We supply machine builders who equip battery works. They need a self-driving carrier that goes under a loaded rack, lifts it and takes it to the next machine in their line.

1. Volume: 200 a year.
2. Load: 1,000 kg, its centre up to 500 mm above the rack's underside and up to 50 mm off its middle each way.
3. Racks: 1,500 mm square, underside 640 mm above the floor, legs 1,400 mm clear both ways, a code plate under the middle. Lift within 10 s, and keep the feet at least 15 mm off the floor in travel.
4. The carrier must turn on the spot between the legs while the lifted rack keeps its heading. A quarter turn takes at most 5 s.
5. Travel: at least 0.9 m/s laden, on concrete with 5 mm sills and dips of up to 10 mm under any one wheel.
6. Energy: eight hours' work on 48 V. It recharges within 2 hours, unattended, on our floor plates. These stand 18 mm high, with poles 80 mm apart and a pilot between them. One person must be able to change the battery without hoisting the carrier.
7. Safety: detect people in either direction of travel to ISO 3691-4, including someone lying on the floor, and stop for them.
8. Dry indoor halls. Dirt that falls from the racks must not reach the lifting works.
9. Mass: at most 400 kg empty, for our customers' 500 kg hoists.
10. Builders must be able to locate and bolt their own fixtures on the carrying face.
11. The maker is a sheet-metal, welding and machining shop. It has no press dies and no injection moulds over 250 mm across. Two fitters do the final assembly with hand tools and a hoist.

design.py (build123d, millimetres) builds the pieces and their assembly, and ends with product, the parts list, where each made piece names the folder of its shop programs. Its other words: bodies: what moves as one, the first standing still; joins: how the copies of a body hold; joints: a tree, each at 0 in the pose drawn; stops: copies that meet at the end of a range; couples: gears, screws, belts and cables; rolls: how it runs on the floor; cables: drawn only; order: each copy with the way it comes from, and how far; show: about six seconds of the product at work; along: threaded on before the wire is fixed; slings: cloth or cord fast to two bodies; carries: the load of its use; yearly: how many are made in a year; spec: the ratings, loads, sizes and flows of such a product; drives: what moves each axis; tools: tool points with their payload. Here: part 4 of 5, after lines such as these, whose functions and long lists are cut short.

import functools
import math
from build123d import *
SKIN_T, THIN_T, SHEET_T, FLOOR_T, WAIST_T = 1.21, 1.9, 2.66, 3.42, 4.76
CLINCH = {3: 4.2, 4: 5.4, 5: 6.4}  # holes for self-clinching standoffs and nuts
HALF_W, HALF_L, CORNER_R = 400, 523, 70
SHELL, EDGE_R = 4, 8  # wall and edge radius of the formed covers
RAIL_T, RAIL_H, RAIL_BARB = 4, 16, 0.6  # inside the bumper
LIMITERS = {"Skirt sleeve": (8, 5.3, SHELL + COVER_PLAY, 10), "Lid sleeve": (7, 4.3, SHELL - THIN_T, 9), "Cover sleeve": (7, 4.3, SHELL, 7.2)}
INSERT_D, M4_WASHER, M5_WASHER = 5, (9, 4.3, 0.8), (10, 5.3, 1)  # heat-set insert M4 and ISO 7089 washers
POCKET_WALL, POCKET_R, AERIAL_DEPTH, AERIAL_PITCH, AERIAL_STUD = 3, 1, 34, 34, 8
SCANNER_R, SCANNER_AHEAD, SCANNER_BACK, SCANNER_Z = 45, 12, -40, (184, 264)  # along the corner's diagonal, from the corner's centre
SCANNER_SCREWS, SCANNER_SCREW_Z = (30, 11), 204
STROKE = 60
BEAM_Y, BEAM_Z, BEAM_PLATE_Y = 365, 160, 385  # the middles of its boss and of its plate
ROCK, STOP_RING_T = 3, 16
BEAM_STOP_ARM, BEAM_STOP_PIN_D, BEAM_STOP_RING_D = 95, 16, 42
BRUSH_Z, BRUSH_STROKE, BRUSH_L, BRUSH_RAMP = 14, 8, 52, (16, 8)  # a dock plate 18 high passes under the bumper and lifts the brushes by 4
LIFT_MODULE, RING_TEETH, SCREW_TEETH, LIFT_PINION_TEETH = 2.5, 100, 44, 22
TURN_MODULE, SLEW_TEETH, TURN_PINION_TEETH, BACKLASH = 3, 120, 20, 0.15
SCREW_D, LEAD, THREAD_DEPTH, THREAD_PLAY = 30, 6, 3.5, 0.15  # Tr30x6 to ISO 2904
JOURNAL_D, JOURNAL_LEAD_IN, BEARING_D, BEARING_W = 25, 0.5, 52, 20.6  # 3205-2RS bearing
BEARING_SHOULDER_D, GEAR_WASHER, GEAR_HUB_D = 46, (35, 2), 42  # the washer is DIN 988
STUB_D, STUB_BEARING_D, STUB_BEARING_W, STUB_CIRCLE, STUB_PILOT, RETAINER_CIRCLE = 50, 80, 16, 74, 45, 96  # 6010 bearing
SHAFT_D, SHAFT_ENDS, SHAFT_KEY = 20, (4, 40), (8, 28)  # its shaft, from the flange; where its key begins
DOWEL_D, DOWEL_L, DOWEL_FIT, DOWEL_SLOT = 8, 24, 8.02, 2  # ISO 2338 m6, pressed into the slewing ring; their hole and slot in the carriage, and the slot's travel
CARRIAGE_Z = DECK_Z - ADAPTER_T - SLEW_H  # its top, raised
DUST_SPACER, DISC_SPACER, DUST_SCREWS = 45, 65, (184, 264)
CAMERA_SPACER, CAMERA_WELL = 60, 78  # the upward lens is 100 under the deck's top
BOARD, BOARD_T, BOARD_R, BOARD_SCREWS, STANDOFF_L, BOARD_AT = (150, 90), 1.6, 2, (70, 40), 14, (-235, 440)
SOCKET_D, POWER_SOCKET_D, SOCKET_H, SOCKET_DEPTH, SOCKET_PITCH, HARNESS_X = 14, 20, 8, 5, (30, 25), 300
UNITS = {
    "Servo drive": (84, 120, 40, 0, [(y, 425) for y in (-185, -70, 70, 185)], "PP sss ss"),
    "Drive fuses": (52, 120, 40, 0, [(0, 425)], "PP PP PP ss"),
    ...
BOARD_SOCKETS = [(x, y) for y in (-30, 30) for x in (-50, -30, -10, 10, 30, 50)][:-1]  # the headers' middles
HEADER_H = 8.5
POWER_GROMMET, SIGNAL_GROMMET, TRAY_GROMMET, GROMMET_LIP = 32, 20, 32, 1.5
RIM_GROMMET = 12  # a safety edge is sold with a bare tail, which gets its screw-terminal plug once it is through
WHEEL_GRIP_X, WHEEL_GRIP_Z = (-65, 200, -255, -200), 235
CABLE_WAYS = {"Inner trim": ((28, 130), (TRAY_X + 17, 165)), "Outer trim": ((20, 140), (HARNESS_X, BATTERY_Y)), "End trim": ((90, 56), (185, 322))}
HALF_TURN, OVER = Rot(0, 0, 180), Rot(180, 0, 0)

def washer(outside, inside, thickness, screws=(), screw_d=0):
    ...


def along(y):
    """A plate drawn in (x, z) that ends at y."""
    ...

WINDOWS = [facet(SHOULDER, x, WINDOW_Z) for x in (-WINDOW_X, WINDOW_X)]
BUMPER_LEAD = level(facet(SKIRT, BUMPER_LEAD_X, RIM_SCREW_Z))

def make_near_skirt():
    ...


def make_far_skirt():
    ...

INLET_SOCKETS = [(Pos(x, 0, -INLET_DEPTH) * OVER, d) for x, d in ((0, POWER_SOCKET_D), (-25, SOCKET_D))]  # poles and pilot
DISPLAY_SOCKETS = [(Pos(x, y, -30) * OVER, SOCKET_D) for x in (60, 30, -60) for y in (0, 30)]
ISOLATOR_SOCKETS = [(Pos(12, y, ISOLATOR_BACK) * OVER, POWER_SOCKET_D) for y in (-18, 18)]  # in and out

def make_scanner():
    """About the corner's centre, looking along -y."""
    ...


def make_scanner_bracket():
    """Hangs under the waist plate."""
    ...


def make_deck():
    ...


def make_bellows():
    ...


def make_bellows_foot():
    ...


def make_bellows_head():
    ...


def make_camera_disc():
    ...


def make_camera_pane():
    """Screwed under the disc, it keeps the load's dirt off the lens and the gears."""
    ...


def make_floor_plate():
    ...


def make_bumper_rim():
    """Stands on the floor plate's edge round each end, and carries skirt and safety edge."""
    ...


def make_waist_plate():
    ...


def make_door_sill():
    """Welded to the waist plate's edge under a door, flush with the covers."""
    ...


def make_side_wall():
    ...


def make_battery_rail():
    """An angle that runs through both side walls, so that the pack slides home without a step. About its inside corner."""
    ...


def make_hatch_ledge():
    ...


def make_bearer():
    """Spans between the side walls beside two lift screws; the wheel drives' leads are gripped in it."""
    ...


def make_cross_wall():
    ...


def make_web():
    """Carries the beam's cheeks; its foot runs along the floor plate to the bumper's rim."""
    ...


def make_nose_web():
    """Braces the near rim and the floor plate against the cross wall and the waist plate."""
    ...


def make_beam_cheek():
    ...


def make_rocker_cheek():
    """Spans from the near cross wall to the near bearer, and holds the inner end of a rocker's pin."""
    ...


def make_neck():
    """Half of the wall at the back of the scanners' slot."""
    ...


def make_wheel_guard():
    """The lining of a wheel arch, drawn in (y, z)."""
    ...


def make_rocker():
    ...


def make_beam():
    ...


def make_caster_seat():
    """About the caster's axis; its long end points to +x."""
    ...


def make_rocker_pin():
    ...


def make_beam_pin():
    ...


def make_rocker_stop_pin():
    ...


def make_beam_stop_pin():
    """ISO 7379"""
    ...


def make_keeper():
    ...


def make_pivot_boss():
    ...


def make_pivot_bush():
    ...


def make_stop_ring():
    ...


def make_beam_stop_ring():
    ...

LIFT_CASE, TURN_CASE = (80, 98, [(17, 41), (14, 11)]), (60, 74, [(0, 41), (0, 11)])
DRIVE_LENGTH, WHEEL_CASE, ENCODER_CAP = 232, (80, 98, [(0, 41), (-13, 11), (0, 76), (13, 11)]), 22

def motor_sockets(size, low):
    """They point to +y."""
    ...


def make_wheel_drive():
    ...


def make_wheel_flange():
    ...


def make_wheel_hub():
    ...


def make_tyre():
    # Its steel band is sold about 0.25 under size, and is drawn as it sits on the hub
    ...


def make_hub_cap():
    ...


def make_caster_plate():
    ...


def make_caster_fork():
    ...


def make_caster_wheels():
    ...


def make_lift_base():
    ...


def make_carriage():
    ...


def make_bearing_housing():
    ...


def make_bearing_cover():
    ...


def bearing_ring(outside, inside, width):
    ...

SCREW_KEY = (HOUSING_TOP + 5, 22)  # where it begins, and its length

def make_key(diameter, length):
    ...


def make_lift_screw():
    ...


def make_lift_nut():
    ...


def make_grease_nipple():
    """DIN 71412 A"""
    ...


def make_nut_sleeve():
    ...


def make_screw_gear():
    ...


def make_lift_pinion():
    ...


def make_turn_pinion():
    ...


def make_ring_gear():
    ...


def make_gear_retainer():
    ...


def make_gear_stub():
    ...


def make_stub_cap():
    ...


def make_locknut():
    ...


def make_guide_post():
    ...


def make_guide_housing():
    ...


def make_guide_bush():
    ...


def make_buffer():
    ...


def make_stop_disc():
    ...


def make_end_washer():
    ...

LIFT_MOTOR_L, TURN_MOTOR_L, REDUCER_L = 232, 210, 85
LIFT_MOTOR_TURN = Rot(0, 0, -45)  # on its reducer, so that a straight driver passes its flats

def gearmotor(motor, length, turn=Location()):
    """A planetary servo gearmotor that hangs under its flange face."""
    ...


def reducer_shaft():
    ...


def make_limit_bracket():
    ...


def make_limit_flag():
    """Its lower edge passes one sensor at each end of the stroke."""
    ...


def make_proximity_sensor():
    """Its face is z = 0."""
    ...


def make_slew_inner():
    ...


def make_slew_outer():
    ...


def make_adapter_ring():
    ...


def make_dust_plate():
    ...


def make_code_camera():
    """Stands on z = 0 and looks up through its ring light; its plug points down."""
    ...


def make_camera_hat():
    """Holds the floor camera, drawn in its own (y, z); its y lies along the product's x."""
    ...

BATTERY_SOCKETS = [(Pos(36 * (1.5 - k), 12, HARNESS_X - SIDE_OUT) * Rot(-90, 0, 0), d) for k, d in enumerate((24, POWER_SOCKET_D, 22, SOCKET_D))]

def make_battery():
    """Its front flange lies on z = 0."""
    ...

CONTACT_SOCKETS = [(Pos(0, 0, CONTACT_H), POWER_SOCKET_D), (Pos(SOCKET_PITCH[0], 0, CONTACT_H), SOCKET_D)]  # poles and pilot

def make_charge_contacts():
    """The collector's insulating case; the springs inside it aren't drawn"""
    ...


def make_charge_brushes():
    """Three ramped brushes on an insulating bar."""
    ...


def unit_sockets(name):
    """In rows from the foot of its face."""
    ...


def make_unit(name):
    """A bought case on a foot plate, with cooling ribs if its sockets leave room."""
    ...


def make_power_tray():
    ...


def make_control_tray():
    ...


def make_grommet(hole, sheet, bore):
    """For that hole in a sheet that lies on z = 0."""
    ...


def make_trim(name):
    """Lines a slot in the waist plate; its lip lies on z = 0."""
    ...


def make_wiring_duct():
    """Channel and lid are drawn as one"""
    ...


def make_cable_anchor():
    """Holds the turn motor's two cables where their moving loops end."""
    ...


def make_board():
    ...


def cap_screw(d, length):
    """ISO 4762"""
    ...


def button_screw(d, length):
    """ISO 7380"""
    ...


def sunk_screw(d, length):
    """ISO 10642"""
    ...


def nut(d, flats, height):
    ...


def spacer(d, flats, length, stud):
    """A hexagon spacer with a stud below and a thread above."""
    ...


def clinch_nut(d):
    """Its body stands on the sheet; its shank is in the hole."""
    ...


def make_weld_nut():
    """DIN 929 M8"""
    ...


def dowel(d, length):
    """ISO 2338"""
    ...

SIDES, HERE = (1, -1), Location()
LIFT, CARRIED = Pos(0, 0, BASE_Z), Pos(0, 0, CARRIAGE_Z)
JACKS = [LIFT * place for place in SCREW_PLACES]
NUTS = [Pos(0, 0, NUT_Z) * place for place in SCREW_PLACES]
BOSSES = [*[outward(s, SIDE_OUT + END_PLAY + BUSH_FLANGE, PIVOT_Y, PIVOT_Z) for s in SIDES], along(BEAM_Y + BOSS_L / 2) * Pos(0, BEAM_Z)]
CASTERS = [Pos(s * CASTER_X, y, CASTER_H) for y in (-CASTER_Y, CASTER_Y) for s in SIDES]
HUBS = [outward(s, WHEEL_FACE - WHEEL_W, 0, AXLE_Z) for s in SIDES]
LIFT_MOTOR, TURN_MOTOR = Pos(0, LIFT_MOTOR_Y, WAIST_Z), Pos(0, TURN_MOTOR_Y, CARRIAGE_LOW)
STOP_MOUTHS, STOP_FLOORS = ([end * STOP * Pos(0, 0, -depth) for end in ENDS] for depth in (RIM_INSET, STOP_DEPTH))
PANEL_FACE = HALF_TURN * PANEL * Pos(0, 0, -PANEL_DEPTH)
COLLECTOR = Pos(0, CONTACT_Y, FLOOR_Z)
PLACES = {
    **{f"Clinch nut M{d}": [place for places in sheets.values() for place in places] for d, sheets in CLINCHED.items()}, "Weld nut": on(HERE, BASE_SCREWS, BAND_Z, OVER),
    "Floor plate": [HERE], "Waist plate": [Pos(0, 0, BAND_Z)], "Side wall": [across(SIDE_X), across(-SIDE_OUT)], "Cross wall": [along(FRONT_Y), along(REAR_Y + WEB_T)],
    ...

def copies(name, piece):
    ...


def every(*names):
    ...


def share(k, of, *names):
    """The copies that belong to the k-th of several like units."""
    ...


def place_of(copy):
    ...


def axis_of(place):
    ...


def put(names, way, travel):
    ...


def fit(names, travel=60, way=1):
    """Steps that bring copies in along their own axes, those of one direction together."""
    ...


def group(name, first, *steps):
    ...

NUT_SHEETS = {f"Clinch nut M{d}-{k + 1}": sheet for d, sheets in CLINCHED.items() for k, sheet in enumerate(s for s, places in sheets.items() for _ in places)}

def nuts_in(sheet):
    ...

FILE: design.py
def clinched(name, sheet, *steps):
    """A group that begins with a sheet and its self-clinching nuts."""
    return group(name, [sheet], *fit(nuts_in(sheet), 8), *steps)


def hinge(name, base, at, axis, **more):
    return {"name": name, "type": "hinge", "on": base, "moves": name, "at": list(at), "axis": list(axis), **more}


X, Y, Z, DOWNWARD = (1, 0, 0), (0, 1, 0), (0, 0, 1), (0, 0, -1)
HANDS, CASTER_NAMES = ("right", "left"), ("near right", "near left", "far right", "far left")
CASTER_BASES = ("right rocker", "left rocker", "beam", "beam")
CORNER_WAYS = [(1, -1, 0), (-1, -1, 0), (-1, 1, 0), (1, 1, 0)]
CASTER_FIXED = ("Caster seat", "Caster plate", "Caster screw")

BODIES = {
    "frame": ["Waist plate-1"],
    **{f"{hand} rocker": share(k, 2, "Rocker", "Wheel drive", "Drive screw", "Stop ring") + share(k, 3, "Pivot boss", "Pivot bush") + share(k, 4, *CASTER_FIXED) for k, hand in enumerate(HANDS)},
    **{f"{hand} wheel": share(k, 2, "Wheel flange", "Wheel hub", "Tyre", "Hub screw", "Hub cap", "Cap screw") for k, hand in enumerate(HANDS)},
    "beam": ["Beam-1", "Beam stop ring-1", *share(2, 3, "Pivot boss", "Pivot bush"), *share(1, 2, *CASTER_FIXED)],
    "brushes": every("Charge brushes"),
    **{f"{name} swivel": share(k, 4, "Caster fork") for k, name in enumerate(CASTER_NAMES)},
    **{f"{name} caster": share(k, 4, "Caster wheels") for k, name in enumerate(CASTER_NAMES)},
    **{f"screw {k + 1}": share(k, 4, "Lift screw", "Screw gear", "Gear washer", "Screw key", "Locknut", "Screw bearing cones") for k in range(4)},
    "ring gear": every("Ring gear", "Gear bearing outer", "Gear retainer", "Retainer screw"),
    "lift pinion": every("Lift motor shaft", "Lift pinion", "Lift pinion screw") + share(0, 2, "Pinion key", "End washer"),
    # The bellows' head moves with the lift; its foot stays on the top plates, as "slings" says
    "lift": every("Carriage", "Lift nut", "Grease nipple", "Nut sleeve", "Nut screw", "Sleeve screw", "Guide post", "Post screw", "Stop disc", "Stop disc screw", "Limit flag", "Flag screw", "Turn motor", "Camera spacer",
                  "Slewing inner ring", "Slewing dowel", "Slewing screw", "Dust spacer", "Dust plate", "Dust plate screw", "Disc spacer", "Camera disc", "Disc screw",
                  "Camera pane", "Pane screw", "Pane washer", "Pane nut", "Bellows", "Bellows head", "Bellows head screw")
    + share(1, 2, "Buffer", "Reducer screw") + share(0, 2, "Code camera", "Code camera screw") + share(2, 3, "Proximity sensor", "Sensor nut") + nuts_in("Dust plate-1"),
    "turn pinion": every("Turn motor shaft", "Turn pinion", "Turn pinion screw") + share(1, 2, "Pinion key", "End washer"),
    "turntable": every("Slewing outer ring", "Adapter ring", "Adapter screw", "Deck", "Deck screw", "Zero dog"),
}

JOINS = [
    # MIG fillets on frame, rockers and beam; the weld nuts are projection welded
    *[[copy, "Waist plate-1", "weld"] for copy in every("Side wall", "Cross wall", "Bearer", "Web", "Nose web", "Neck", "Door sill", "Weld nut")],
    *[[copy, "Floor plate-1", "weld"] for copy in every("Side wall", "Cross wall", "Web", "Nose web", "Bumper rim")],
    *[[side, cross, "weld"] for side in every("Side wall") for cross in every("Cross wall", "Bearer", "Battery rail")],
    *[[copy, "Cross wall-1", "weld"] for copy in every("Rocker cheek", "Nose web")], *[[cheek, "Bearer-1", "weld"] for cheek in every("Rocker cheek")], ["Hatch ledge-1", "Neck-2", "weld"],
    *[[web, rim, "weld"] for name, rim in zip(("Nose web", "Web"), every("Bumper rim")) for web in every(name)],
    *[[web, other, "weld"] for web in every("Web") for other in ["Cross wall-2", *every("Beam cheek")]],
    *[[boss, arm, "weld"] for boss, arm in zip(every("Pivot boss"), every("Rocker", "Beam"))],
    *[[seat, arm, "weld"] for seat, arm in zip(every("Caster seat"), [*every("Rocker"), "Beam-1", "Beam-1"])],
    *[[pin, wall, "weld"] for pin, wall in zip(every("Rocker stop pin"), every("Side wall"))],
    # pressed, bonded and snapped in
    *[[nut_, sheet, "press"] for nut_, sheet in NUT_SHEETS.items()], *[[standoff, "Control tray-1", "press"] for standoff in every("Board standoff")],
    *[[bush, f"Pivot boss-{k // 2 + 1}", "press"] for k, bush in enumerate(every("Pivot bush"))],
    *[[bush, housing, "press"] for bush, housing in zip(every("Guide bush"), every("Guide housing"))],
    *[[standoff, sheet, "press"] for k, sheet in enumerate(every("Side frame")) for standoff in share(k, 2, "Door standoff")],
    *[[insert, skirt, "press"] for k, skirt in enumerate(every("Near skirt", "Near skirt", "Far skirt")) for insert in share(k, 3, "Plate nut")],
    *[[ring_, arm, "glue"] for ring_, arm in zip(every("Stop ring", "Beam stop ring"), every("Rocker", "Beam"))],
    *[[foam, edge, "glue"] for foam, edge in zip(every("Skirt foam", "Cover foam"), every("Bumper rim", "Waist plate", "Waist plate"))],
    *[[gasket, pocket_, "glue"] for gasket, pocket_ in zip(every("Stop gasket"), every("Stop pocket"))],
    *[[tyre, hub, "press"] for tyre, hub in zip(every("Tyre"), every("Wheel hub"))],
    *[[pin, "Slewing inner ring-1", "press"] for pin in every("Slewing dowel")],
    *[[buffer, seat, "glue"] for buffer, seat in zip(every("Buffer"), every("Guide housing", "Stop disc"))],
    *[[grommet, tray_, "snap"] for k, tray_ in enumerate(every("Power tray", "Control tray")) for grommet in share(k, 2, "Tray grommet")],
    *[[grommet, sheet, "snap"] for grommet, sheet in zip(every("Motor grommet", "Data grommet", "Sensor grommet"), 2 * every("Cable anchor") + 2 * every("Limit bracket"))],
    *[[grommet, sheet, "snap"] for grommet, sheet in zip(every("Wheel grommet", "Frame grommet", "Rim grommet"), every("Bearer") + sorted(3 * every("Bearer")) + every("Bumper rim"))],
    *[[trim, "Waist plate-1", "glue"] for trim in every(*CABLE_WAYS, "Wiring duct")],
    *[[bumper, rail, "snap"] for bumper, rail in zip(every("Bumper"), every("Bumper rail"))],
    # bonded or snapped to the covers
    *[[copy, cover, "glue"] for k, cover in enumerate(every("Near cover", "Far cover")) for copy in share(k, 2, "Light lens")],
    *[[strip, lens, "glue"] for strip, lens in zip(every("LED strip"), every("Light lens"))],
    *[[ledge, "Far cover-1", "glue"] for ledge in every("Panel ledge")], ["Rating plate-1", "Near cover-1", "glue"],
    *[[pull, panel, "snap"] for k in range(2) for name, panel in (("Door pull", f"Door-{k + 1}"), ("Lid pull", f"Top plate-{k + 1}")) for pull in share(k, 2, name)],
]

JOINTS = [
    # The rockers and the beam reach their stops over a dip or when the robot is hoisted. Nothing clamps them; the floor under their wheels sets them
    *[hinge(f"{hand} rocker", "frame", place.position, X, range=[-ROCK, ROCK], holds_by="load") for hand, place in zip(HANDS, BOSSES)],
    hinge("beam", "frame", (0, BEAM_Y, BEAM_Z), Y, range=[-ROCK, ROCK], holds_by="load"),
    *[hinge(f"{hand} wheel", f"{hand} rocker", place.position, X) for hand, place in zip(HANDS, HUBS)],
    *[hinge(f"{name} swivel", base, place.position, Z) for name, base, place in zip(CASTER_NAMES, CASTER_BASES, CASTERS)],
    *[hinge(f"{name} caster", f"{name} swivel", place.position, X) for name, place in zip(CASTER_NAMES, PLACES["Caster wheels"])],
    {"name": "lift", "type": "slide", "on": "frame", "moves": "lift", "at": [0, 0, CARRIAGE_Z], "axis": Z, "range": [-STROKE, 0]},
    {"name": "brushes", "type": "slide", "on": "frame", "moves": "brushes", "at": list(COLLECTOR.position), "axis": Z, "range": [0, BRUSH_STROKE], "holds_by": "load"},
    *[hinge(f"screw {k + 1}", "frame", place.position, Z) for k, place in enumerate(JACKS)],
    hinge("ring gear", "frame", LIFT.position, Z), hinge("lift pinion", "frame", LIFT_MOTOR.position, Z),
    hinge("turntable", "lift", CARRIED.position, Z), hinge("turn pinion", "lift", TURN_MOTOR.position, Z),
]

COUPLES = [
    *[{"follows": f"screw {k + 1}", "drive": "lift", "ratio": -360 / LEAD, "between": [f"Lift screw-{k + 1}", f"Lift nut-{k + 1}"]} for k in range(4)],
    {"follows": "ring gear", "drive": "screw 1", "ratio": -SCREW_TEETH / RING_TEETH, "between": ["Ring gear-1", "Screw gear-1"]},
    {"follows": "lift pinion", "drive": "ring gear", "ratio": -RING_TEETH / LIFT_PINION_TEETH, "between": ["Lift pinion-1", "Ring gear-1"]},
    {"follows": "turn pinion", "drive": "turntable", "ratio": -SLEW_TEETH / TURN_PINION_TEETH, "between": ["Turn pinion-1", "Slewing outer ring-1"]},
]


def suspension_steps(k):
    """A rocker with its drive and wheel, built aside and pinned to the frame."""
    out, hand = (SIDES[k], 0, 0), HANDS[k]
    mine = lambda *names: share(k, 2, *names)
    return [group(f"{hand} wheel", mine("Wheel hub"), put(mine("Tyre"), (-SIDES[k], 0, 0), 70)),
            group(f"{hand} rocker", mine("Rocker"), *fit(share(k, 3, "Pivot boss"), 80), put(share(k, 4, "Caster seat"), DOWNWARD, 30), *fit(share(k, 3, "Pivot bush") + mine("Stop ring"), 40),
                  put(mine("Wheel drive", "Wheel flange"), out, 250), *fit(mine("Drive screw")), put([f"@{hand} wheel"], out, 70), *fit(mine("Hub screw")), *fit(mine("Hub cap")), *fit(mine("Cap screw"))),
            put([f"@{hand} rocker"], out, 340), put(mine("Rocker pin"), out, 170),
            {"put": share(k, 3, "Keeper"), "path": [[0, 0, 15], [-110 * SIDES[k], 0, 0], [0, 0, 150]]},
            {"put": share(k, 3, "Keeper screw"), "path": [[-110 * SIDES[k], 0, 0], [0, 0, 150]]}]


def jack_steps(k):
    """A lift screw with gear, bearings and housing, and its nut in its sleeve."""
    mine = lambda *names: share(k, 4, *names)
    return [group(f"housing {k + 1}", mine("Bearing housing"), put(mine("Screw bearing cups", "Screw bearing cones"), Z, 40), put(mine("Bearing cover"), Z, 20)),
            group(f"screw {k + 1}", mine("Lift screw"), *fit(mine("Screw key"), 20), put(mine("Screw gear"), DOWNWARD, 85), put(mine("Gear washer"), DOWNWARD, 50)),
            group(f"nut {k + 1}", mine("Nut sleeve"), put(mine("Lift nut"), DOWNWARD, 45), *fit(mine("Nut screw", "Grease nipple"), 30)),
            group(f"guide {k + 1}", mine("Guide housing"), *fit(mine("Guide bush"), 40))]


def pinion_steps(k, name):
    """A gearmotor gets its pinion on the bench; the two pass through the pilot bore together."""
    return group(f"{name.lower()} drive", every(f"{name} motor", f"{name} motor shaft"), *fit(share(k, 2, "Pinion key"), 20), put(every(f"{name} pinion"), Z, 45),
                 put(share(k, 2, "End washer"), Z, 20), *fit(every(f"{name} pinion screw")))


def light_steps(k):
    """The two corner lights in a half of the upper cover."""
    lights = zip(share(k, 2, "Light lens"), share(k, 2, "LED strip"), CORNER_WAYS[2 * k:])
    return [step for lens, strip, way in lights for step in (put([lens], way, 40), put([strip], [-v for v in way], 40))]


def stop_steps(k):
    """A stop button is built into its pocket and onto its bracket, and screwed down while the waist plate is still open from above."""
    mine = lambda *names: share(k, 2, *names)
    return [group(f"stop {k + 1}", mine("Stop pocket"), *fit(mine("Stop gasket", "Stop guard")), *fit(mine("Stop button")), put(mine("Stop bracket"), [-v for v in axis_of(STOP_FLOORS[k])], 30),
                  *fit(mine("Stop pocket screw")), *fit(mine("Contact block"), 60, -1)),
            put([f"@stop {k + 1}"], Z, 100), *fit(mine("Stop bracket washer"), 100), *fit(mine("Stop bracket screw"), 100)]


# Machine screws in the running gear, lift and turntable are set with medium-strength threadlocker. It cracks ABS and acrylic, so the covers' screws have a nylon patch instead.
# Screws and gears are greased through the trays; all bearings are sealed, and all bushes lubricate themselves. The robot is hoisted by four M12 eyebolts in the deck.
ORDER = [
    # the frame is welded upside down, on its waist plate
    {"put": ["Waist plate-1"]}, *fit(every("Weld nut"), 10), put(every("Cross wall"), DOWNWARD, 260), put(every("Side wall"), DOWNWARD, 260), put(every("Bearer"), DOWNWARD, 260),
    put(every("Rocker cheek"), DOWNWARD, 120), put(every("Battery rail"), X, 600), put(every("Door sill"), DOWNWARD, 30), put(every("Web", "Nose web"), DOWNWARD, 260),
    put(["Beam cheek-1"], DOWNWARD, 260), put(["Beam cheek-2"], DOWNWARD, 260), put(["Neck-1"], (0, -1, 0), 440), put(["Neck-2"], Y, 440),
    put(["Hatch ledge-1"], X, 30), *fit(every("Rocker stop pin"), 50), put(every("Bumper rim"), DOWNWARD, 40), put(["Floor plate-1"], DOWNWARD, 40), *fit(every(*CABLE_WAYS, "Wiring duct"), 10),
    *fit(every("Wheel grommet", "Frame grommet", "Rim grommet"), 15), clinched("hat", "Camera hat-1"), put(["@hat"], Z, 280), *fit(every("Hat screw")),
    # running gear
    group("beam", ["Beam-1"], *fit(["Pivot boss-3"], 80), put(share(1, 2, "Caster seat"), DOWNWARD, 30), *fit(share(2, 3, "Pivot bush") + every("Beam stop ring"), 40)),
    put(["@beam"], (-1, 0, 0), 700), put(every("Beam pin", "Beam stop pin"), Y, 200),
    {"put": every("Beam stop nut"), "path": [[0, -22, 0], [-BEAM_STOP_ARM, 0, 0], [0, 0, -70], [0, 85, 0], [0, 0, -120]]}, {"put": ["Keeper-3"], "path": [[0, 0, 15], [0, 200, 0]]}, *fit(share(2, 3, "Keeper screw")),
    *suspension_steps(0), *suspension_steps(1),
    *[put(share(k, 4, "Caster plate", "Caster fork", "Caster wheels"), DOWNWARD, 120) for k in range(4)], *fit(every("Caster screw"), 110),
    *[step for hand, side, guard in zip(HANDS, SIDES, every("Wheel guard")) for step in (clinched(f"{hand} guard", guard), put([f"@{hand} guard"], (side, 0, 0), 80))], *fit(every("Guard screw"), 20),
    put(["Cable anchor-1"], Z, 20), *fit(every("Anchor screw"), 20), *fit(["Motor grommet-1", "Data grommet-1"], 15),
    {"put": every("Charge contacts", "Charge brushes"), "path": [[0, 0, 60], [0, -260, 0]]}, *fit(every("Contact screw")),
    *fit(["Code camera-2"], 170), *fit(share(1, 2, "Code camera screw"), 140),
    # the lift is built on a bench
    *[step for k in range(4) for step in jack_steps(k)],
    group("ring gear", ["Ring gear-1"], put(every("Gear bearing inner", "Gear bearing outer"), DOWNWARD, 30), put(["Gear retainer-1"], DOWNWARD, 20), *fit(every("Retainer screw"))),
    pinion_steps(0, "Lift"), pinion_steps(1, "Turn"),
    group("slewing bearing", every("Slewing inner ring", "Slewing outer ring"), put(every("Slewing dowel"), DOWNWARD, 30)),
    group("carriage", ["Carriage-1"], put(["@turn drive"], DOWNWARD, 70), *fit(share(1, 2, "Reducer screw")),
          put(["Limit flag-1"], DOWNWARD, 20), *fit(every("Flag screw")), put(every("Guide post"), DOWNWARD, 20), *fit(every("Post screw")),
          *fit(every("Camera spacer"), 20), put(["Code camera-1"], DOWNWARD, 70), *fit(share(0, 2, "Code camera screw"), 20)),
    group("lift", ["Lift base-1"], put([f"@housing {k + 1}" for k in range(4)], Z, 50), *fit(every("Housing screw")), put([f"@guide {k + 1}" for k in range(4)] + every("Gear stub"), Z, 40),
          *fit(every("Guide screw", "Stub screw"), 100), put(share(0, 2, "Buffer"), Z, 20), put(["Limit bracket-1"], Z, 30), *fit(every("Limit bracket screw")),
          *fit(["Sensor grommet-1", "Data grommet-2"], 15), *fit(every("Proximity sensor")[:2], 50, -1), *fit(every("Sensor nut")[:4], 45),
          put([f"@screw {k + 1}" for k in range(4)], Z, 90), put(every("Locknut"), DOWNWARD, 30),
          *[{**put([f"@nut {k + 1}"], Z, 60), "lead": LEAD, "at": list(NUTS[k].position)} for k in range(4)],
          put(["@ring gear"], Z, 290), put(["Stub cap-1"], Z, 20), *fit(every("Stub cap screw")), put(["@carriage"], Z, 320), *fit(every("Sleeve screw")),
          put(share(1, 2, "Buffer"), DOWNWARD, 20), put(every("Stop disc"), DOWNWARD, 20), *fit(every("Stop disc screw")),
          put(["@slewing bearing"], Z, 60), *fit(every("Slewing screw")), put(["Adapter ring-1"], Z, 20), *fit(every("Adapter screw")),
          *fit(every("Dust spacer", "Disc spacer"), 80)),
    # where the weldment isn't flat, the base is shimmed at its screws, not drawn down
    put(["@lift"], Z, 260), *fit(every("Base screw")),
    # the lift drive goes in through the floor, and the battery from the right on its rails, as it does through its hatch when it is changed
    put(["@lift drive"], DOWNWARD, 350), *fit(share(0, 2, "Reducer screw"), 270), put(["Battery-1"], X, 720), *fit(every("Battery screw")),
    # electrics
    clinched("power tray", "Power tray-1"), clinched("control tray", "Control tray-1", *fit(every("Board standoff"), 20, -1)),
    put(["@power tray", "@control tray"], Z, 380), *fit(every("Tray screw")), *fit(every("Tray grommet"), 15), *fit(every(*UNITS), 80), *fit(every("Unit screw")),
    *fit(every("Distribution board")), *fit(every("Board screw")),
    # skirts and scanners
    group("near skirt", ["Near skirt-1"], *fit(every("Plate nut")[:8], 20), *fit(every("Blanking plate", "Service plate"), 20), *fit(every("Plate screw")[:8], 20)),
    group("far skirt", ["Far skirt-1"], *fit(every("Plate nut")[8:], 20), *fit(every("Charge socket")), *fit(every("Plate screw")[8:], 20)),
    put(share(0, 2, "Skirt foam", "Cover foam"), (0, -1, 0), 400), put(share(1, 2, "Skirt foam", "Cover foam"), Y, 400),
    put(["@near skirt"], (0, -1, 0), 560), put(["@far skirt"], Y, 560), *fit(every("Skirt sleeve"), 15), put(["Bumper rail-1"], (0, -1, 0), 430), put(["Bumper rail-2"], Y, 430),
    *fit(every("Skirt screw"), 20), put(["Bumper-1"], (0, -1, 0), 430), put(["Bumper-2"], Y, 430),
    *[step for k, way in enumerate(CORNER_WAYS[1::2]) for step in (
        clinched(f"scanner {k + 1}", f"Scanner bracket-{k + 1}", put(share(k, 2, "Scanner"), way, 110), *fit(share(k, 2, "Scanner screw"), 20)),
        put([f"@scanner {k + 1}"], way, 140), *fit(share(k, 2, "Hanger screw")), put(share(k, 2, "Scanner cover"), way, 200), *fit(share(k, 4, "Cover sleeve"), 10),
        *fit(share(k, 2, "Scanner cover washer"), 10), *fit(share(k, 2, "Scanner cover screw"), 70))],
    {"put": ["Battery hatch-1"], "path": [[0, 0, 6], [120, 0, 0]]}, *fit(every("Hatch screw"), 70),
    # upper body
    *stop_steps(0), *stop_steps(1),
    *[step for k, hand in enumerate(HANDS) for step in (
        clinched(f"{hand} side frame", f"Side frame-{k + 1}", *fit(share(k, 2, "Door standoff"), 10, -1)), put([f"@{hand} side frame"], Z, 260))],
    *fit(every("Side frame screw"), 20), put(["Top frame-1"], Z, 150), *fit(every("Top frame screw")),
    group("aerial pocket", ["Aerial pocket-2"], *[{"put": [copy], "path": [[14 * v for v in axis_of(place_of(copy))], [50 * v for v in axis_of(WINDOWS[1])]]} for copy in every("Aerial")], *fit(every("Aerial nut"), 20)),
    group("depth camera", ["Camera pocket-1"], *fit(["Depth camera-1"]), *fit(every("Depth camera screw"), 20)),
    group("near cover", ["Near cover-1"], *light_steps(0), *fit(["Aerial pocket-1"], 30, -1), put(["@aerial pocket"], [-v for v in axis_of(WINDOWS[1])], 30), *fit(every("Window"), 20), *fit(every("Window screw"), 30),
          put(["@depth camera"], Y, 50), *fit(every("Camera plate", "Rating plate"), 20), *fit(every("Camera plate screw"), 30)),
    clinched("panel", "Operator panel-1", *fit(every("Display", "Button")), *fit(every("Isolator"), 40, -1), *fit(every("Display screw"), 20), *fit(every("Button nut"), 40)),
    group("far cover", ["Far cover-1"], *light_steps(1), put(every("Panel ledge"), [-v for v in axis_of(PANEL_FACE)], 30), put(["@panel"], [-v for v in axis_of(PANEL_FACE)], 50), *fit(every("Panel screw"), 20),
          *fit(["Speaker-1"], 40, -1), *fit(share(1, 2, "Cover sleeve"), 10), *fit(["Grille-1"], 20), *fit(every("Grille screw"), 20)),
    put(["@near cover"], (0, -1, 0), 560), put(["@far cover"], Y, 560), *fit(every("Lid sleeve"), 20),
    *[step for k, sheet in enumerate(every("Top plate")) for step in (clinched(f"lid {k + 1}", sheet), put([f"@lid {k + 1}"], Z, 150))], *fit(every("Top plate screw"), 20), *fit(every("Lid pull"), 20),
    put(["Door-1"], X, 30), put(["Door-2"], (-1, 0, 0), 30), *fit(every("Door screw"), 20), *fit(every("Door pull"), 20),
    # bellows and deck
    clinched("dust plate", "Dust plate-1", *fit(["Proximity sensor-3"], 50), *fit(every("Sensor nut")[4:], 45)), put(["@dust plate"], Z, 60), *fit(every("Dust plate screw"), 20),
    put(["Bellows-1"], Z, 140), put(["Bellows foot-1"], Z, 140), put(["Bellows head-1"], Z, 40), *fit(every("Bellows foot screw", "Bellows head screw"), 20),
    group("camera disc", ["Camera disc-1"], put(["Camera pane-1"], DOWNWARD, 10), *fit(every("Pane screw"), 20), *fit(every("Pane washer"), 20), *fit(every("Pane nut"), 20)),
    put(["@camera disc"], Z, 20), *fit(every("Disc screw"), 20),
    group("deck", ["Deck-1"], *fit(every("Zero dog"), 20)), put(["@deck"], Z, 40), *fit(every("Deck screw")),
]


# ================================================================ cables
def lead_of(copy, place):
    """Where a lead leaves a copy: its body, and a plane whose z points along the lead."""
    return next((body for body, members in BODIES.items() if copy in members), "frame"), Plane(place_of(copy) * place)


def plug(copy, socket, turn=HERE):
    return lead_of(copy, turn * socket[0] * Pos(0, 0, SOCKET_H - SOCKET_DEPTH))


def unit(name, socket, number=1):
    return plug(f"{name}-{number}", unit_sockets(name)[socket])


def drive(number, socket):
    return unit("Servo drive", socket, number)


def navigation(socket):
    return unit("Navigation controller", socket)


def safety(socket):
    return unit("Safety controller", socket)


def battery(socket):
    return plug("Battery-1", BATTERY_SOCKETS[socket])


def collector(socket):
    return plug("Charge contacts-1", CONTACT_SOCKETS[socket])


def inlet(socket):
    return plug("Charge socket-1", INLET_SOCKETS[socket])


def display(socket):
    return plug("Display-1", DISPLAY_SOCKETS[socket])


def isolator(socket):
    return plug("Isolator-1", ISOLATOR_SOCKETS[socket])


def header(number):
    return lead_of("Distribution board-1", Pos(*BOARD_SOCKETS[number - 1], BOARD_T + HEADER_H))


def motor(copy, socket):
    size, length, turn = {"Wheel drive": (WHEEL_CASE, DRIVE_LENGTH, HERE), "Lift motor": (LIFT_CASE, LIFT_MOTOR_L, LIFT_MOTOR_TURN), "Turn motor": (TURN_CASE, TURN_MOTOR_L, HERE)}[copy[:-2]]
    return plug(copy, motor_sockets(size, -length)[socket], turn)


def gripped(grommet, way):
    """A straight stretch through a strain-relief grommet."""
    middle = (place_of(grommet) * Pos(0, 0, SHEET_T / 2)).position
    return [(middle + Vector(way) * along_, way) for along_ in (-8, 8)]


def tail(copy, depth):
    """A lead out of a part's back."""
    return lead_of(copy, Pos(0, 0, -depth) * OVER)


def scanner(number):
    return lead_of(f"Scanner-{number}", along(-SCANNER_BACK) * Pos(0, SCANNER_SCREW_Z, -10) * OVER)


def light(number):
    return lead_of(f"LED strip-{number}", Rot(0, 0, 45) * along(SHELL + 2.5 - CORNER_R) * OVER)


def cable(kind, start, end, *bends, crest=(), loop=()):
    """From socket to socket, with round bends at those points. A loop is a free curve from the start through these places, each (point, way); its crest moves with the start."""
    d, finish = kind
    through = [(start[0], start[1].origin, start[1].z_dir), *[(start[0], p, way) for p, way in crest], *[("frame", Vector(p), Vector(way)) for p, way in loop]]
    points = [through[-1][1], *map(Vector, bends), end[1].origin]
    for before, corner, after in zip(points, points[1:], points[2:]):
        come, go = (corner - before).normalized(), (after - corner).normalized()
        run = 3.5 * d * math.tan(math.radians(come.get_angle(go) / 2))
        through += [("frame", p, way) for p, way in ((corner - come * run, come), (corner + go * run, go)) if (p - through[-1][1]).length > 1]
    through.append((end[0], end[1].origin, -end[1].z_dir))
    return {"d": d, "finish": finish, "through": [[body, [round(v, 1) for v in p], [round(v, 3) for v in way]] for body, p, way in through]}


def wheel_lead(kind, start, end, grommet, *bends):
    """Rises from a wheel drive, arches over to one side and turns into its grommet in a bearer."""
    way = Vector(0, math.copysign(1, place_of(grommet).position.Y), 0)
    grip = gripped(grommet, way)
    top = Vector(start[1].origin.X, start[1].origin.Y, WHEEL_GRIP_Z)
    run = grip[0][0] - way * 4.5 * kind[0] - top
    return cable(kind, start, end, *bends, crest=[(top + run * 0.6, run.normalized())], loop=grip)


PLUS, MINUS, POWER, MOTOR_LEAD, TURN_LEAD = (10, "red rubber"), (10, "black rubber"), (12, "#3a3a3a rubber"), (12, "orange rubber"), (8, "orange rubber")
SUPPLY, DATA, SAFE, SIGNAL, THIN = (5, "black rubber"), (6, "green rubber"), (5, "yellow rubber"), (4, "grey rubber"), (3, "black rubber")
LOGIC_PLUS, LOGIC_MINUS, BRAKE, SAFE_SPEED = (4, "red rubber"), (4, "black rubber"), (6, "black rubber"), (6, "yellow rubber")
NEAR = (0, -1, 0)

# Rails
#   48 V, 50 Ah; 37 A with both wheels at rated power, 88 A for 2 s at their peak; the lift works only at rest. PLUS and MINUS are 25 mm2:
#     battery > main fuse (100 A) > isolator > contactor > drive fuses, and battery > their minus bar. Each drive has its own slow 30 A fuse and POWER lead (2 x 6 mm2).
#   Charging, 30 A in POWER leads: floor brushes and socket > one half of the charge contactor each > charge fuse (40 A) > battery. A SIGNAL lead (2 x 0.5 mm2) takes each
#     inlet's pilot and minus to the coil of its half, 0.13 A. Only the charger's 24 V on the pilot closes it, so brushes and socket are otherwise dead; the auxiliary
#     contacts make the safety controller hold the wheels. Main fuse and charge fuse stand right above the battery's sockets, on 220 and 205 of lead through a lined slot.
#   24 V, 10 A: the converter is fed from the contactor's input stud through the logic fuse (10 A), and returns to the minus bar. It feeds the distribution board (J1, 3.9 A),
#     which fuses the navigation controller with its three cameras (J2, 1.6 A), the safety controller with scanners, safety encoders, contactor and relay coils and
#     the drives' logic (J3, 1.3 A), the wireless client (J4) and the display (J5). Cameras and scanners are fed through their data cables.
#   Wheel brakes, 48 V, 0.5 A: main fuse's battery stud > brake fuse (2 A) > brake relay > a BRAKE lead each, so that a coasting motor can't keep them open.
# Motors: drive 1 lift, 2 right wheel, 3 left wheel, each 20 A rated and 50 A peak in a MOTOR_LEAD of 4 mm2 cores; drive 4 turntable, 11 A and 17 A in a TURN_LEAD of 1.5 mm2.
#   The lift's and the turntable's leads carry their brakes' pair too; DATA carries the encoders. The lift's two limit sensors go to drive 1, the turntable's zero sensor to drive 4.
# Stopping: both stop buttons, bumpers and scanners and each wheel's safety encoder go to the safety controller in two channels. It picks the scanners' fields by speed
#   and direction, and shrinks them only under 0.1 m/s, from which the robot stops within the bumper's 16 of crush. The scan plane lies in the body's slot, 243 above the floor;
#   what is lower is left to depth camera and bumpers. A scanner trip is a stop on the motors at 1 m/s2, whose ramp the controller watches; the brakes close at rest.
#   A stop button or bumper is a category 1 stop: the same ramp, then safe torque off through the pairs in the drives' CAN cable, and brake relay and contactor open
#   until button 4 resets them. The spring brakes stop a moving robot only if the ramp or the supply fails: at 1.3 m/s2 with the rated load.
# Load: the upward camera reads the code under the rack's middle, and the lift starts only within 50 of it. Laden, starts and curves are held to 0.4 m/s2.
# Recovery: while button 1 is held and the contactor is open, the brake relay frees the wheels, with the key on or off, and the robot can be pushed.
# Lights and voice: the navigation controller works the board's two switches through J6; J7 to J10 feed the corner lights, J11 the voice alarm.
# The isolator's key is on the operator panel. The other four buttons go to the display's inputs. Cameras, display, battery data and wireless client go to the navigation controller. There is no fan.
# Each moving loop ends in a strain-relief grommet; the turn motor's leads lie in a level quarter circle of over 100 radius, which the stroke only tilts. The leads between the trays
#   pass them in the wiring duct. A wheel drive's sockets move 8 up and down; each of its loops is 29 to 44 longer than its span at full droop.
# The ties that bundle the fixed runs and hold them to the plates aren't drawn
CABLES = [
    # 48 V
    cable(PLUS, battery(0), unit("Main fuse", 0), (300, 250, 345)),
    cable(PLUS, unit("Main fuse", 2), isolator(0), (310, 310, 345), (310, 365, 400), (175, 365, 400)),
    cable(PLUS, isolator(1), unit("Contactor", 1), (175, 380, 440), (175, 345, 405), (330, 345, 405), (330, 295, 455)),
    cable(PLUS, unit("Contactor", 0), unit("Drive fuses", 3), (325, 265, 455), (320, 15, 405)),
    cable(MINUS, battery(2), unit("Drive fuses", 0), (300, 170, 295), (330, -15, 380)),
    cable(POWER, unit("Drive fuses", 2), drive(1, 1), (330, -15, 405), (330, -170, 380)),
    cable(POWER, unit("Drive fuses", 5), drive(2, 1), (345, 15, 430), (340, -55, 380)),
    cable(POWER, unit("Drive fuses", 4), drive(3, 1), (365, -15, 430), (360, 85, 380)),
    cable(POWER, unit("Drive fuses", 1), drive(4, 1), (385, 15, 380), (320, 200, 380)),
    cable(LOGIC_PLUS, unit("Contactor", 3), unit("Logic fuse", 1), (310, 295, 480), (280, 320, 400)),
    cable(LOGIC_PLUS, unit("Logic fuse", 0), unit("Converter", 0), (285, 290, 400), (285, 290, 360), (285, -375, 360), (45, -375, 360)),
    cable(LOGIC_MINUS, unit("Drive fuses", 6), unit("Converter", 1), (310, -15, 455), (310, -30, 440), (310, -345, 440), (45, -345, 440)),
    # charging
    cable(POWER, collector(0), unit("Charge contactor", 0), (0, -340, 270), (175, -340, 270), (205, -340, 300), (245, -340, 300), (275, -310, 300),
          (340, -310, 300), (340, -310, 430)),
    cable(POWER, inlet(0), unit("Charge contactor", 1), (-190, 425, 185), (-185, 340, 225), (-185, 340, 295), (200, 340, 295), (230, 370, 295), (345, 370, 295),
          (345, -280, 295), (345, -280, 430)),
    cable(POWER, unit("Charge contactor", 2), unit("Charge fuse", 0), (330, -250, 430), (325, -250, 300), (325, 110, 300), (320, 180, 325)),
    cable(POWER, unit("Charge fuse", 1), battery(1), (301, 208, 326)),
    cable(SIGNAL, collector(1), unit("Charge contactor", 3), (30, -340, 120), (30, -320, 160), (30, -320, 275), (160, -320, 275), (160, -320, 455), (160, -350, 455), (300, -350, 455), (300, -310, 455)),
    cable(SIGNAL, inlet(1), unit("Charge contactor", 5), (-165, 425, 185), (-160, 385, 215), (-160, 325, 215), (-160, 325, 290), (200, 325, 290), (215, 340, 310), (360, 340, 310),
          (360, 320, 290), (360, -250, 290), (360, -250, 455)),
    cable(SAFE, unit("Charge contactor", 4), safety(14), (310, -280, 455), (310, -340, 455), (285, -340, 430), (-340, -340, 430), (-340, 15, 430), (-315, 15, 455)),
    # motors with their encoders and sensors
    cable(MOTOR_LEAD, motor("Lift motor-1", 0), drive(1, 0), (70, -110, 95), (250, -110, 95), (250, -110, 320), (365, -110, 320), (365, -200, 320), (305, -200, 380)),
    cable(DATA, motor("Lift motor-1", 1), drive(1, 2), (55, -120, 65), (260, -120, 65), (260, -120, 290), (260, -215, 290), (310, -215, 290), (310, -215, 405)),
    wheel_lead(MOTOR_LEAD, motor("Wheel drive-1", 0), drive(2, 0), "Wheel grommet-1", (-65, -205, 235), (60, -205, 235), (150, -175, 235), (250, -175, 235), (250, -175, 335),
               (315, -175, 335), (360, -175, 380), (360, -85, 380)),
    wheel_lead(DATA, motor("Wheel drive-1", 1), drive(2, 2), "Frame grommet-1", (200, -125, 235), (245, -125, 235), (245, -125, 300), (310, -120, 340), (310, -100, 360), (310, -100, 405)),
    wheel_lead(MOTOR_LEAD, motor("Wheel drive-2", 0), drive(3, 0), "Wheel grommet-2", (65, 150, 235), (255, 150, 235), (255, 150, 335), (345, 150, 335), (345, 55, 380)),
    wheel_lead(DATA, motor("Wheel drive-2", 1), drive(3, 2), "Frame grommet-4", (-200, 170, 235), (245, 170, 215), (245, 110, 215), (245, 110, 345), (310, 110, 345), (310, 40, 405)),
    cable(TURN_LEAD, motor("Turn motor-1", 0), drive(4, 0), (280, 380, 385), (315, 380, 420), (315, 210, 420), (315, 170, 380), loop=gripped("Motor grommet-1", X)),
    cable(DATA, motor("Turn motor-1", 1), drive(4, 2), (220, 380, 355), (320, 155, 405), loop=gripped("Data grommet-1", X)),
    cable(SIGNAL, tail("Proximity sensor-1", 44), drive(1, 3), (0, -320, 410), (0, -335, 425), (305, -335, 425), (305, -315, 405), (305, -185, 405)),
    cable(SIGNAL, tail("Proximity sensor-2", 44), drive(1, 4), (0, -335, 470), (0, -335, 440), (300, -335, 440), (300, -155, 440), (300, -155, 405)),
    cable(SIGNAL, tail("Proximity sensor-3", 44), drive(4, 3), (0, -335, 360), (270, -335, 360), (270, 135, 360), (315, 135, 405), (315, 185, 405),
          loop=[((-90, -212, 500), DOWNWARD), *gripped("Sensor grommet-1", NEAR)]),
    # wheel brakes
    cable(LOGIC_PLUS, unit("Main fuse", 1), unit("Brake fuse", 1), (295, 280, 345), (280, 270, 400)),
    cable(LOGIC_PLUS, unit("Brake fuse", 0), unit("Brake relay", 3), (310, 240, 400), (310, 240, 305), (310, 420, 305), (-310, 420, 305), (-310, 220, 305), (-310, 220, 360)),
    cable(LOGIC_MINUS, unit("Drive fuses", 7), unit("Brake relay", 1), (300, 15, 455), (300, 60, 410), (300, 260, 410), (305, 260, 305), (305, 415, 305), (-305, 415, 305),
          (-305, 280, 305), (-305, 280, 360)),
    cable(SAFE, safety(0), unit("Brake relay", 5), (-320, 90, 380), (-300, 160, 360)),
    cable(THIN, tail("Button-1", 32), unit("Brake relay", 0), (-50, 435, 400), (-335, 310, 360)),
    wheel_lead(BRAKE, motor("Wheel drive-1", 2), unit("Brake relay", 4), "Frame grommet-5", (255, 125, 235), (215, 125, 210), (-260, 125, 210), (-260, 110, 310),
               (-310, 110, 310), (-310, 190, 310), (-310, 190, 360)),
    wheel_lead(BRAKE, motor("Wheel drive-2", 2), unit("Brake relay", 2), "Frame grommet-2", (-255, -110, 235), (-255, -110, 295), (-300, -110, 295), (-300, 250, 295), (-300, 250, 360)),
    # 24 V
    cable(SUPPLY, unit("Converter", 2), header(1), (20, -360, 370), (-300, -360, 370), (-300, 285, 370), (-300, 285, 410)),
    cable(SUPPLY, header(2), navigation(0), (-335, 265, 410), (-335, 235, 380), (-335, -175, 380)),
    cable(SUPPLY, header(3), safety(4), (-285, 245, 410), (-320, 90, 405)),
    cable(SUPPLY, header(4), unit("Wireless client", 0), (-270, 225, 410), (-290, 225, 390), (-310, 205, 390), (-310, -55, 390)),
    cable(SUPPLY, header(5), display(4), (-285, 205, 410), (-285, 205, 455), (-285, 395, 455), (110, 395, 455), (135, 395, 430)),
    cable(SIGNAL, header(6), navigation(5), (-285, 185, 410), (-310, 185, 435), (-310, -175, 435), (-310, -175, 405)),
    cable(THIN, light(1), header(10), (260, -350, 325), (260, -350, 435), (-305, -350, 435), (-305, 225, 435), (-275, 225, 435), (-275, 225, 470)),
    cable(THIN, light(2), header(9), (-315, -405, 325), (-315, -405, 435), (-315, 245, 435), (-280, 245, 470)),
    cable(THIN, light(3), header(8), (-360, 450, 325), (-270, 265, 470)),
    cable(THIN, light(4), header(7), (335, 425, 325), (290, 425, 295), (-275, 425, 295), (-275, 425, 440), (-275, 285, 440), (-275, 285, 470)),
    cable(THIN, tail("Speaker-1", 32), header(11), (215, 455, 320), (260, 455, 300), (260, 425, 300), (-265, 425, 300), (-265, 425, 480), (-285, 340, 480), (-285, 205, 470)),
    # stopping, and the drives' CAN with their safe torque off
    cable(SAFE, safety(12), unit("Contactor", 2), (-330, 75, 455), (-330, 365, 455), (-330, 365, 290), (-330, 415, 290), (325, 415, 290), (325, 415, 480), (325, 265, 480)),
    cable(SAFE, safety(13), drive(1, 5), (-305, 45, 455), (-330, 45, 430), (-330, -335, 430), (335, -335, 430), (335, -200, 430)),
    cable(SAFE, drive(1, 6), drive(2, 5), (305, -170, 430), (305, -85, 430)),
    cable(SAFE, drive(2, 6), drive(3, 5), (360, -55, 430), (360, 55, 430)),
    cable(SAFE, drive(3, 6), drive(4, 5), (305, 85, 430), (305, 170, 430)),
    wheel_lead(SAFE_SPEED, motor("Wheel drive-1", 3), safety(1), "Frame grommet-6", (200, 110, 235), (165, 110, 210), (-245, 110, 210), (-245, 110, 325), (-320, 110, 325), (-320, 60, 380)),
    wheel_lead(SAFE_SPEED, motor("Wheel drive-2", 3), safety(2), "Frame grommet-3", (-200, -110, 235), (-245, -110, 235), (-245, -110, 345), (-325, -110, 345), (-325, 30, 380)),
    cable(SAFE, scanner(1), safety(3), (-250, -340, 205), (-220, -340, 205), (-220, -340, 295), (-315, -340, 295), (-315, 0, 295), (-315, 0, 380)),
    cable(SAFE, scanner(2), safety(5), (255, 345, 205), (225, 345, 175), (200, 345, 200), (-195, 345, 200), (-195, 345, 295), (-320, 345, 295), (-320, 60, 295), (-320, 60, 405)),
    cable(SAFE, tail("Contact block-1", 42), safety(10), (185, -400, 320), (160, -400, 295), (-325, -400, 295), (-325, 30, 295), (-325, 30, 430)),
    cable(SAFE, tail("Contact block-2", 42), safety(9), (-190, 400, 320), (-315, 400, 320), (-315, 400, 430), (-315, 60, 430)),
    cable(SIGNAL, lead_of("Bumper-1", BUMPER_LEAD * Pos(0, 0, RAIL_T) * OVER), safety(7), (-60, -495, 40), (-60, -495, 215), (-215, -495, 215), (-215, -345, 215), (-215, -345, 300),
          (-320, -345, 300), (-320, 0, 300), (-320, 0, 405)),
    cable(SIGNAL, lead_of("Bumper-2", BUMPER_LEAD * Pos(0, 0, RAIL_T) * OVER), safety(6), (60, 345, 40), (60, 345, 195), (-205, 345, 195), (-205, 345, 290), (-320, 345, 290), (-320, 30, 290),
          (-320, 30, 405)),
    cable(THIN, tail("Button-4", 32), safety(8), (-90, 435, 400), (-90, 345, 400), (-315, 345, 400), (-315, 90, 400), (-315, 90, 430)),
    # data
    cable(DATA, safety(11), navigation(6), (-320, 0, 430), (-320, -180, 430), (-320, -205, 405)),
    cable(DATA, navigation(7), unit("Wireless client", 2), (-335, -235, 405), (-295, -55, 415)),
    cable(DATA, display(5), navigation(8), (135, 405, 460), (-320, 405, 465), (-320, -265, 465), (-320, -265, 405)),
    cable(SIGNAL, battery(3), navigation(1), (300, 135, 215), (300, -45, 215), (265, -45, 210), (230, -70, 210), (-220, -70, 210), (-255, -35, 215), (-300, -35, 215), (-300, -100, 255),
          (-300, -205, 255), (-300, -205, 345), (-310, -205, 355), (-310, -205, 380)),
    cable(DATA, tail("Depth camera-1", 10), navigation(4), (0, -400, 320), (-320, -400, 320), (-320, -400, 380), (-320, -295, 380)),
    cable(DATA, tail("Code camera-2", 12), navigation(2), (0, 0, 190), (0, -70, 200), (-230, -70, 200), (-260, -45, 205), (-295, -45, 210), (-295, -100, 240), (-295, -235, 240),
          (-295, -235, 320), (-320, -235, 345), (-320, -235, 380)),
    cable(DATA, tail("Code camera-1", 12), navigation(9), (40, -320, 400), (40, -350, 430), (-295, -350, 430), (-320, -350, 405), (-320, -295, 405), loop=gripped("Data grommet-2", NEAR)),
    cable(THIN, tail("Aerial-1", AERIAL_STUD), unit("Wireless client", 1), (190, -380, 360), (-295, -380, 360), (-295, -85, 360), (-295, -85, 390),
          loop=[((191, -473, 361), Y), ((190, -445, 360), Y)]),
    cable(THIN, tail("Aerial-2", AERIAL_STUD), unit("Wireless client", 3), (225, -380, 360), (225, -365, 375), (-300, -365, 375), (-300, -85, 375), (-300, -85, 415),
          loop=[((225, -468, 361), Y), ((225, -445, 360), Y)]),
    cable(THIN, tail("Button-2", 32), display(0), (-50, 425, 435), (15, 420, 435)),
    cable(THIN, tail("Button-3", 32), display(1), (-50, 415, 470), (15, 415, 465)),
    cable(THIN, tail("Button-5", 32), display(2), (-90, 415, 430), (45, 420, 435)),
    cable(THIN, tail("Button-6", 32), display(3), (-90, 415, 470), (45, 410, 460)),
]

if __name__ == "__main__":
    assembly = Compound(children=[
        *copies("Floor plate", make_floor_plate()),  # Floor plate
        *copies("Waist plate", make_waist_plate()),  # Waist plate
        *copies("Side wall", make_side_wall()),  # Side wall
        *copies("Cross wall", make_cross_wall()),  # Cross wall
        *copies("Web", make_web()),  # Web
        *copies("Beam cheek", make_beam_cheek()),  # Beam cheek
        *copies("Rocker cheek", make_rocker_cheek()),  # Rocker cheek
        *copies("Neck", make_neck()),  # Neck
        *copies("Bearer", make_bearer()),  # Bearer
        *copies("Nose web", make_nose_web()),  # Nose web
        *copies("Bumper rim", make_bumper_rim()),  # Bumper rim
        *copies("Battery rail", make_battery_rail()),  # Battery rail
        *copies("Door sill", make_door_sill()),  # Door sill
        *copies("Hatch ledge", make_hatch_ledge()),  # Hatch ledge
        *copies("Weld nut", make_weld_nut()),  # Weld nut
        *copies("Clinch nut M4", clinch_nut(4)),  # Clinch nut M4
        *copies("Clinch nut M5", clinch_nut(5)),  # Clinch nut M5
        *copies("Rocker stop pin", make_rocker_stop_pin()),  # Rocker stop pin
        *copies("Beam stop pin", make_beam_stop_pin()),  # Beam stop pin
        *copies("Beam stop nut", nut(12, 18, 14.4)),  # Beam stop nut
        *copies("Rocker pin", make_rocker_pin()),  # Rocker pin
        *copies("Beam pin", make_beam_pin()),  # Beam pin
        *copies("Keeper", make_keeper()),  # Keeper
        *copies("Keeper screw", cap_screw(6, 12)),  # Keeper screw
        *copies("Rocker", make_rocker()),  # Rocker
        *copies("Beam", make_beam()),  # Beam
        *copies("Pivot boss", make_pivot_boss()),  # Pivot boss
        *copies("Pivot bush", make_pivot_bush()),  # Pivot bush
        *copies("Stop ring", make_stop_ring()),  # Stop ring
        *copies("Beam stop ring", make_beam_stop_ring()),  # Beam stop ring

        *copies("Caster seat", make_caster_seat()),  # Caster seat
        *copies("Caster plate", make_caster_plate()),  # Caster plate
        *copies("Caster fork", make_caster_fork()),  # Caster fork
        *copies("Caster wheels", make_caster_wheels()),  # Caster wheels
        *copies("Caster screw", cap_screw(8, 16)),  # Caster screw
        *copies("Wheel drive", make_wheel_drive()),  # Wheel drive
        *copies("Wheel flange", make_wheel_flange()),  # Wheel flange
        *copies("Drive screw", cap_screw(8, 25)),  # Drive screw
        *copies("Wheel hub", make_wheel_hub()),  # Wheel hub
        *copies("Tyre", make_tyre()),  # Tyre
        *copies("Hub screw", cap_screw(8, 20)),  # Hub screw
        *copies("Hub cap", make_hub_cap()),  # Hub cap
        *copies("Cap screw", sunk_screw(4, 10)),  # Cap screw
        *copies("Wheel guard", make_wheel_guard()),  # Wheel guard
        *copies("Guard screw", button_screw(4, 8)),  # Guard screw
        *copies("Battery", make_battery()),  # Battery
        *copies("Battery screw", cap_screw(5, 12)),  # Battery screw
        *copies("Charge contacts", make_charge_contacts()),  # Charge contacts
        *copies("Charge brushes", make_charge_brushes()),  # Charge brushes
        *copies("Contact screw", button_screw(5, 10)),  # Contact screw
        *copies("Camera hat", make_camera_hat()),  # Camera hat
        *copies("Hat screw", button_screw(4, 8)),  # Hat screw
        *copies("Code camera", make_code_camera()),  # Code camera
        *copies("Code camera screw", cap_screw(5, 10)),  # Code camera screw
        *copies("Camera spacer", spacer(5, 8, CAMERA_SPACER, 8)),  # Camera spacer
        *copies("Lift base", make_lift_base()),  # Lift base
        *copies("Base screw", cap_screw(8, 30)),  # Base screw
        *copies("Bearing housing", make_bearing_housing()),  # Bearing housing
        *copies("Screw bearing cups", bearing_ring(BEARING_D, 39, BEARING_W)),  # Screw bearing cups
        *copies("Screw bearing cones", bearing_ring(38.9, JOURNAL_D, BEARING_W)),  # Screw bearing cones
        *copies("Bearing cover", make_bearing_cover()),  # Bearing cover
        *copies("Housing screw", button_screw(6, 25)),  # Housing screw
        *copies("Lift screw", make_lift_screw()),  # Lift screw
        *copies("Screw gear", make_screw_gear()),  # Screw gear
        *copies("Gear washer", washer(GEAR_WASHER[0], JOURNAL_D + 0.1, GEAR_WASHER[1])),  # Gear washer
        *copies("Screw key", make_key(JOURNAL_D, SCREW_KEY[1])),  # Screw key
        *copies("Locknut", make_locknut()),  # Locknut
        *copies("Lift nut", make_lift_nut()),  # Lift nut
        *copies("Grease nipple", make_grease_nipple()),  # Grease nipple
        *copies("Nut sleeve", make_nut_sleeve()),  # Nut sleeve
        *copies("Nut screw", cap_screw(5, 25)),  # Nut screw
        *copies("Sleeve screw", sunk_screw(5, 25)),  # Sleeve screw
        *copies("Gear stub", make_gear_stub()),  # Gear stub
        *copies("Stub screw", cap_screw(6, 20)),  # Stub screw
        *copies("Stub cap", make_stub_cap()),  # Stub cap
        *copies("Stub cap screw", cap_screw(4, 10)),  # Stub cap screw
        *copies("Gear bearing inner", bearing_ring(64.9, STUB_D, STUB_BEARING_W)),  # Gear bearing inner
        *copies("Gear bearing outer", bearing_ring(STUB_BEARING_D, 65, STUB_BEARING_W)),  # Gear bearing outer
        *copies("Ring gear", make_ring_gear()),  # Ring gear
        *copies("Gear retainer", make_gear_retainer()),  # Gear retainer
        *copies("Retainer screw", button_screw(5, 10)),  # Retainer screw
        *copies("Lift motor", gearmotor(LIFT_CASE, LIFT_MOTOR_L, LIFT_MOTOR_TURN)),  # Lift motor
        *copies("Lift motor shaft", reducer_shaft()),  # Lift motor shaft
        *copies("Reducer screw", cap_screw(6, 20)),  # Reducer screw
        *copies("Lift pinion", make_lift_pinion()),  # Lift pinion
        *copies("Pinion key", make_key(SHAFT_D, SHAFT_KEY[1])),  # Pinion key
        *copies("End washer", make_end_washer()),  # End washer
        *copies("Lift pinion screw", button_screw(6, 30)),  # Lift pinion screw
        *copies("Guide housing", make_guide_housing()),  # Guide housing
        *copies("Guide bush", make_guide_bush()),  # Guide bush
        *copies("Guide screw", cap_screw(6, 20)),  # Guide screw
        *copies("Guide post", make_guide_post()),  # Guide post
        *copies("Post screw", cap_screw(12, 30)),  # Post screw
        *copies("Buffer", make_buffer()),  # Buffer
        *copies("Stop disc", make_stop_disc()),  # Stop disc
        *copies("Stop disc screw", sunk_screw(8, 25)),  # Stop disc screw
        *copies("Carriage", make_carriage()),  # Carriage
        *copies("Limit bracket", make_limit_bracket()),  # Limit bracket
        *copies("Limit bracket screw", button_screw(5, 10)),  # Limit bracket screw
        *copies("Limit flag", make_limit_flag()),  # Limit flag
        *copies("Flag screw", cap_screw(5, 10)),  # Flag screw
        *copies("Proximity sensor", make_proximity_sensor()),  # Proximity sensor
        *copies("Sensor nut", nut(12, 17, 4)),  # Sensor nut
        *copies("Turn motor", gearmotor(TURN_CASE, TURN_MOTOR_L)),  # Turn motor
        *copies("Turn motor shaft", reducer_shaft()),  # Turn motor shaft
        *copies("Turn pinion", make_turn_pinion()),  # Turn pinion
        *copies("Turn pinion screw", button_screw(6, 25)),  # Turn pinion screw
        *copies("Slewing inner ring", make_slew_inner()),  # Slewing inner ring
        *copies("Slewing outer ring", make_slew_outer()),  # Slewing outer ring
        *copies("Slewing dowel", dowel(DOWEL_D, DOWEL_L)),  # Slewing dowel
        *copies("Slewing screw", cap_screw(8, 45)),  # Slewing screw
        *copies("Adapter ring", make_adapter_ring()),  # Adapter ring
        *copies("Adapter screw", sunk_screw(8, 30)),  # Adapter screw
        *copies("Deck", make_deck()),  # Deck
        *copies("Deck screw", sunk_screw(8, 30)),  # Deck screw
        *copies("Zero dog", cap_screw(5, 8)),  # Zero dog
        *copies("Dust spacer", spacer(6, 10, DUST_SPACER, 10)),  # Dust spacer
        *copies("Dust plate", make_dust_plate()),  # Dust plate
        *copies("Dust plate screw", button_screw(6, 10)),  # Dust plate screw
        *copies("Disc spacer", spacer(6, 10, DISC_SPACER, 10)),  # Disc spacer
        *copies("Camera disc", make_camera_disc()),  # Camera disc
        *copies("Camera pane", make_camera_pane()),  # Camera pane
        *copies("Pane screw", button_screw(4, 12)),  # Pane screw
        *copies("Pane washer", washer(*M4_WASHER)),  # Pane washer
        *copies("Pane nut", nut(4, 7, 3.2)),  # Pane nut
        *copies("Disc screw", cap_screw(6, 12)),  # Disc screw
        *copies("Bellows", make_bellows()),  # Bellows
        *copies("Bellows foot", make_bellows_foot()),  # Bellows foot
        *copies("Bellows head", make_bellows_head()),  # Bellows head
        *copies("Bellows foot screw", button_screw(4, 8)),  # Bellows foot screw
        *copies("Bellows head screw", button_screw(4, 8)),  # Bellows head screw
        *copies("Power tray", make_power_tray()),  # Power tray
        *copies("Control tray", make_control_tray()),  # Control tray
        *copies("Tray screw", button_screw(4, 8)),  # Tray screw
        *copies("Tray grommet", make_grommet(TRAY_GROMMET, FLOOR_T, 26)),  # Tray grommet
        *copies("Motor grommet", make_grommet(POWER_GROMMET, SHEET_T, 8.2)),  # Motor grommet
        *copies("Data grommet", make_grommet(SIGNAL_GROMMET, SHEET_T, 6.2)),  # Data grommet
        *copies("Sensor grommet", make_grommet(SIGNAL_GROMMET, SHEET_T, 4.2)),  # Sensor grommet
        *copies("Wheel grommet", make_grommet(POWER_GROMMET, WAIST_T, 12.2)),  # Wheel grommet
        *copies("Frame grommet", make_grommet(SIGNAL_GROMMET, WAIST_T, 6.2)),  # Frame grommet
        *copies("Rim grommet", make_grommet(RIM_GROMMET, WAIST_T, 4.2)),  # Rim grommet
        *copies("Cable anchor", make_cable_anchor()),  # Cable anchor
        *copies("Anchor screw", button_screw(4, 8)),  # Anchor screw
        *copies("Inner trim", make_trim("Inner trim")),  # Inner trim
        *copies("Outer trim", make_trim("Outer trim")),  # Outer trim
        *copies("End trim", make_trim("End trim")),  # End trim
        *copies("Wiring duct", make_wiring_duct()),  # Wiring duct
        *copies("Servo drive", make_unit("Servo drive")),  # Servo drive
        *copies("Drive fuses", make_unit("Drive fuses")),  # Drive fuses
        *copies("Main fuse", make_unit("Main fuse")),  # Main fuse
        *copies("Logic fuse", make_unit("Logic fuse")),  # Logic fuse
        *copies("Contactor", make_unit("Contactor")),  # Contactor
        *copies("Charge fuse", make_unit("Charge fuse")),  # Charge fuse
        *copies("Charge contactor", make_unit("Charge contactor")),  # Charge contactor
        *copies("Brake fuse", make_unit("Brake fuse")),  # Brake fuse
        *copies("Converter", make_unit("Converter")),  # Converter
        *copies("Navigation controller", make_unit("Navigation controller")),  # Navigation controller
        *copies("Safety controller", make_unit("Safety controller")),  # Safety controller
        *copies("Brake relay", make_unit("Brake relay")),  # Brake relay
        *copies("Wireless client", make_unit("Wireless client")),  # Wireless client
        *copies("Unit screw", button_screw(4, 8)),  # Unit screw
        *copies("Distribution board", make_board()),  # Distribution board
        *copies("Board standoff", washer(CLINCH[3], 3, STANDOFF_L)),  # Board standoff
        *copies("Board screw", cap_screw(3, 8)),  # Board screw
        *copies("Scanner", make_scanner()),  # Scanner
        *copies("Scanner bracket", make_scanner_bracket()),  # Scanner bracket
        *copies("Hanger screw", button_screw(5, 10)),  # Hanger screw
        *copies("Scanner screw", button_screw(5, 10)),  # Scanner screw
        *copies("Near skirt", make_near_skirt()),  # Near skirt
        *copies("Far skirt", make_far_skirt()),  # Far skirt
        *copies("Skirt screw", sunk_screw(5, 16)),  # Skirt screw
        *copies("Skirt sleeve", washer(*LIMITERS["Skirt sleeve"][:3])),  # Skirt sleeve
        *copies("Lid sleeve", washer(*LIMITERS["Lid sleeve"][:3])),  # Lid sleeve
        *copies("Cover sleeve", washer(*LIMITERS["Cover sleeve"][:3])),  # Cover sleeve
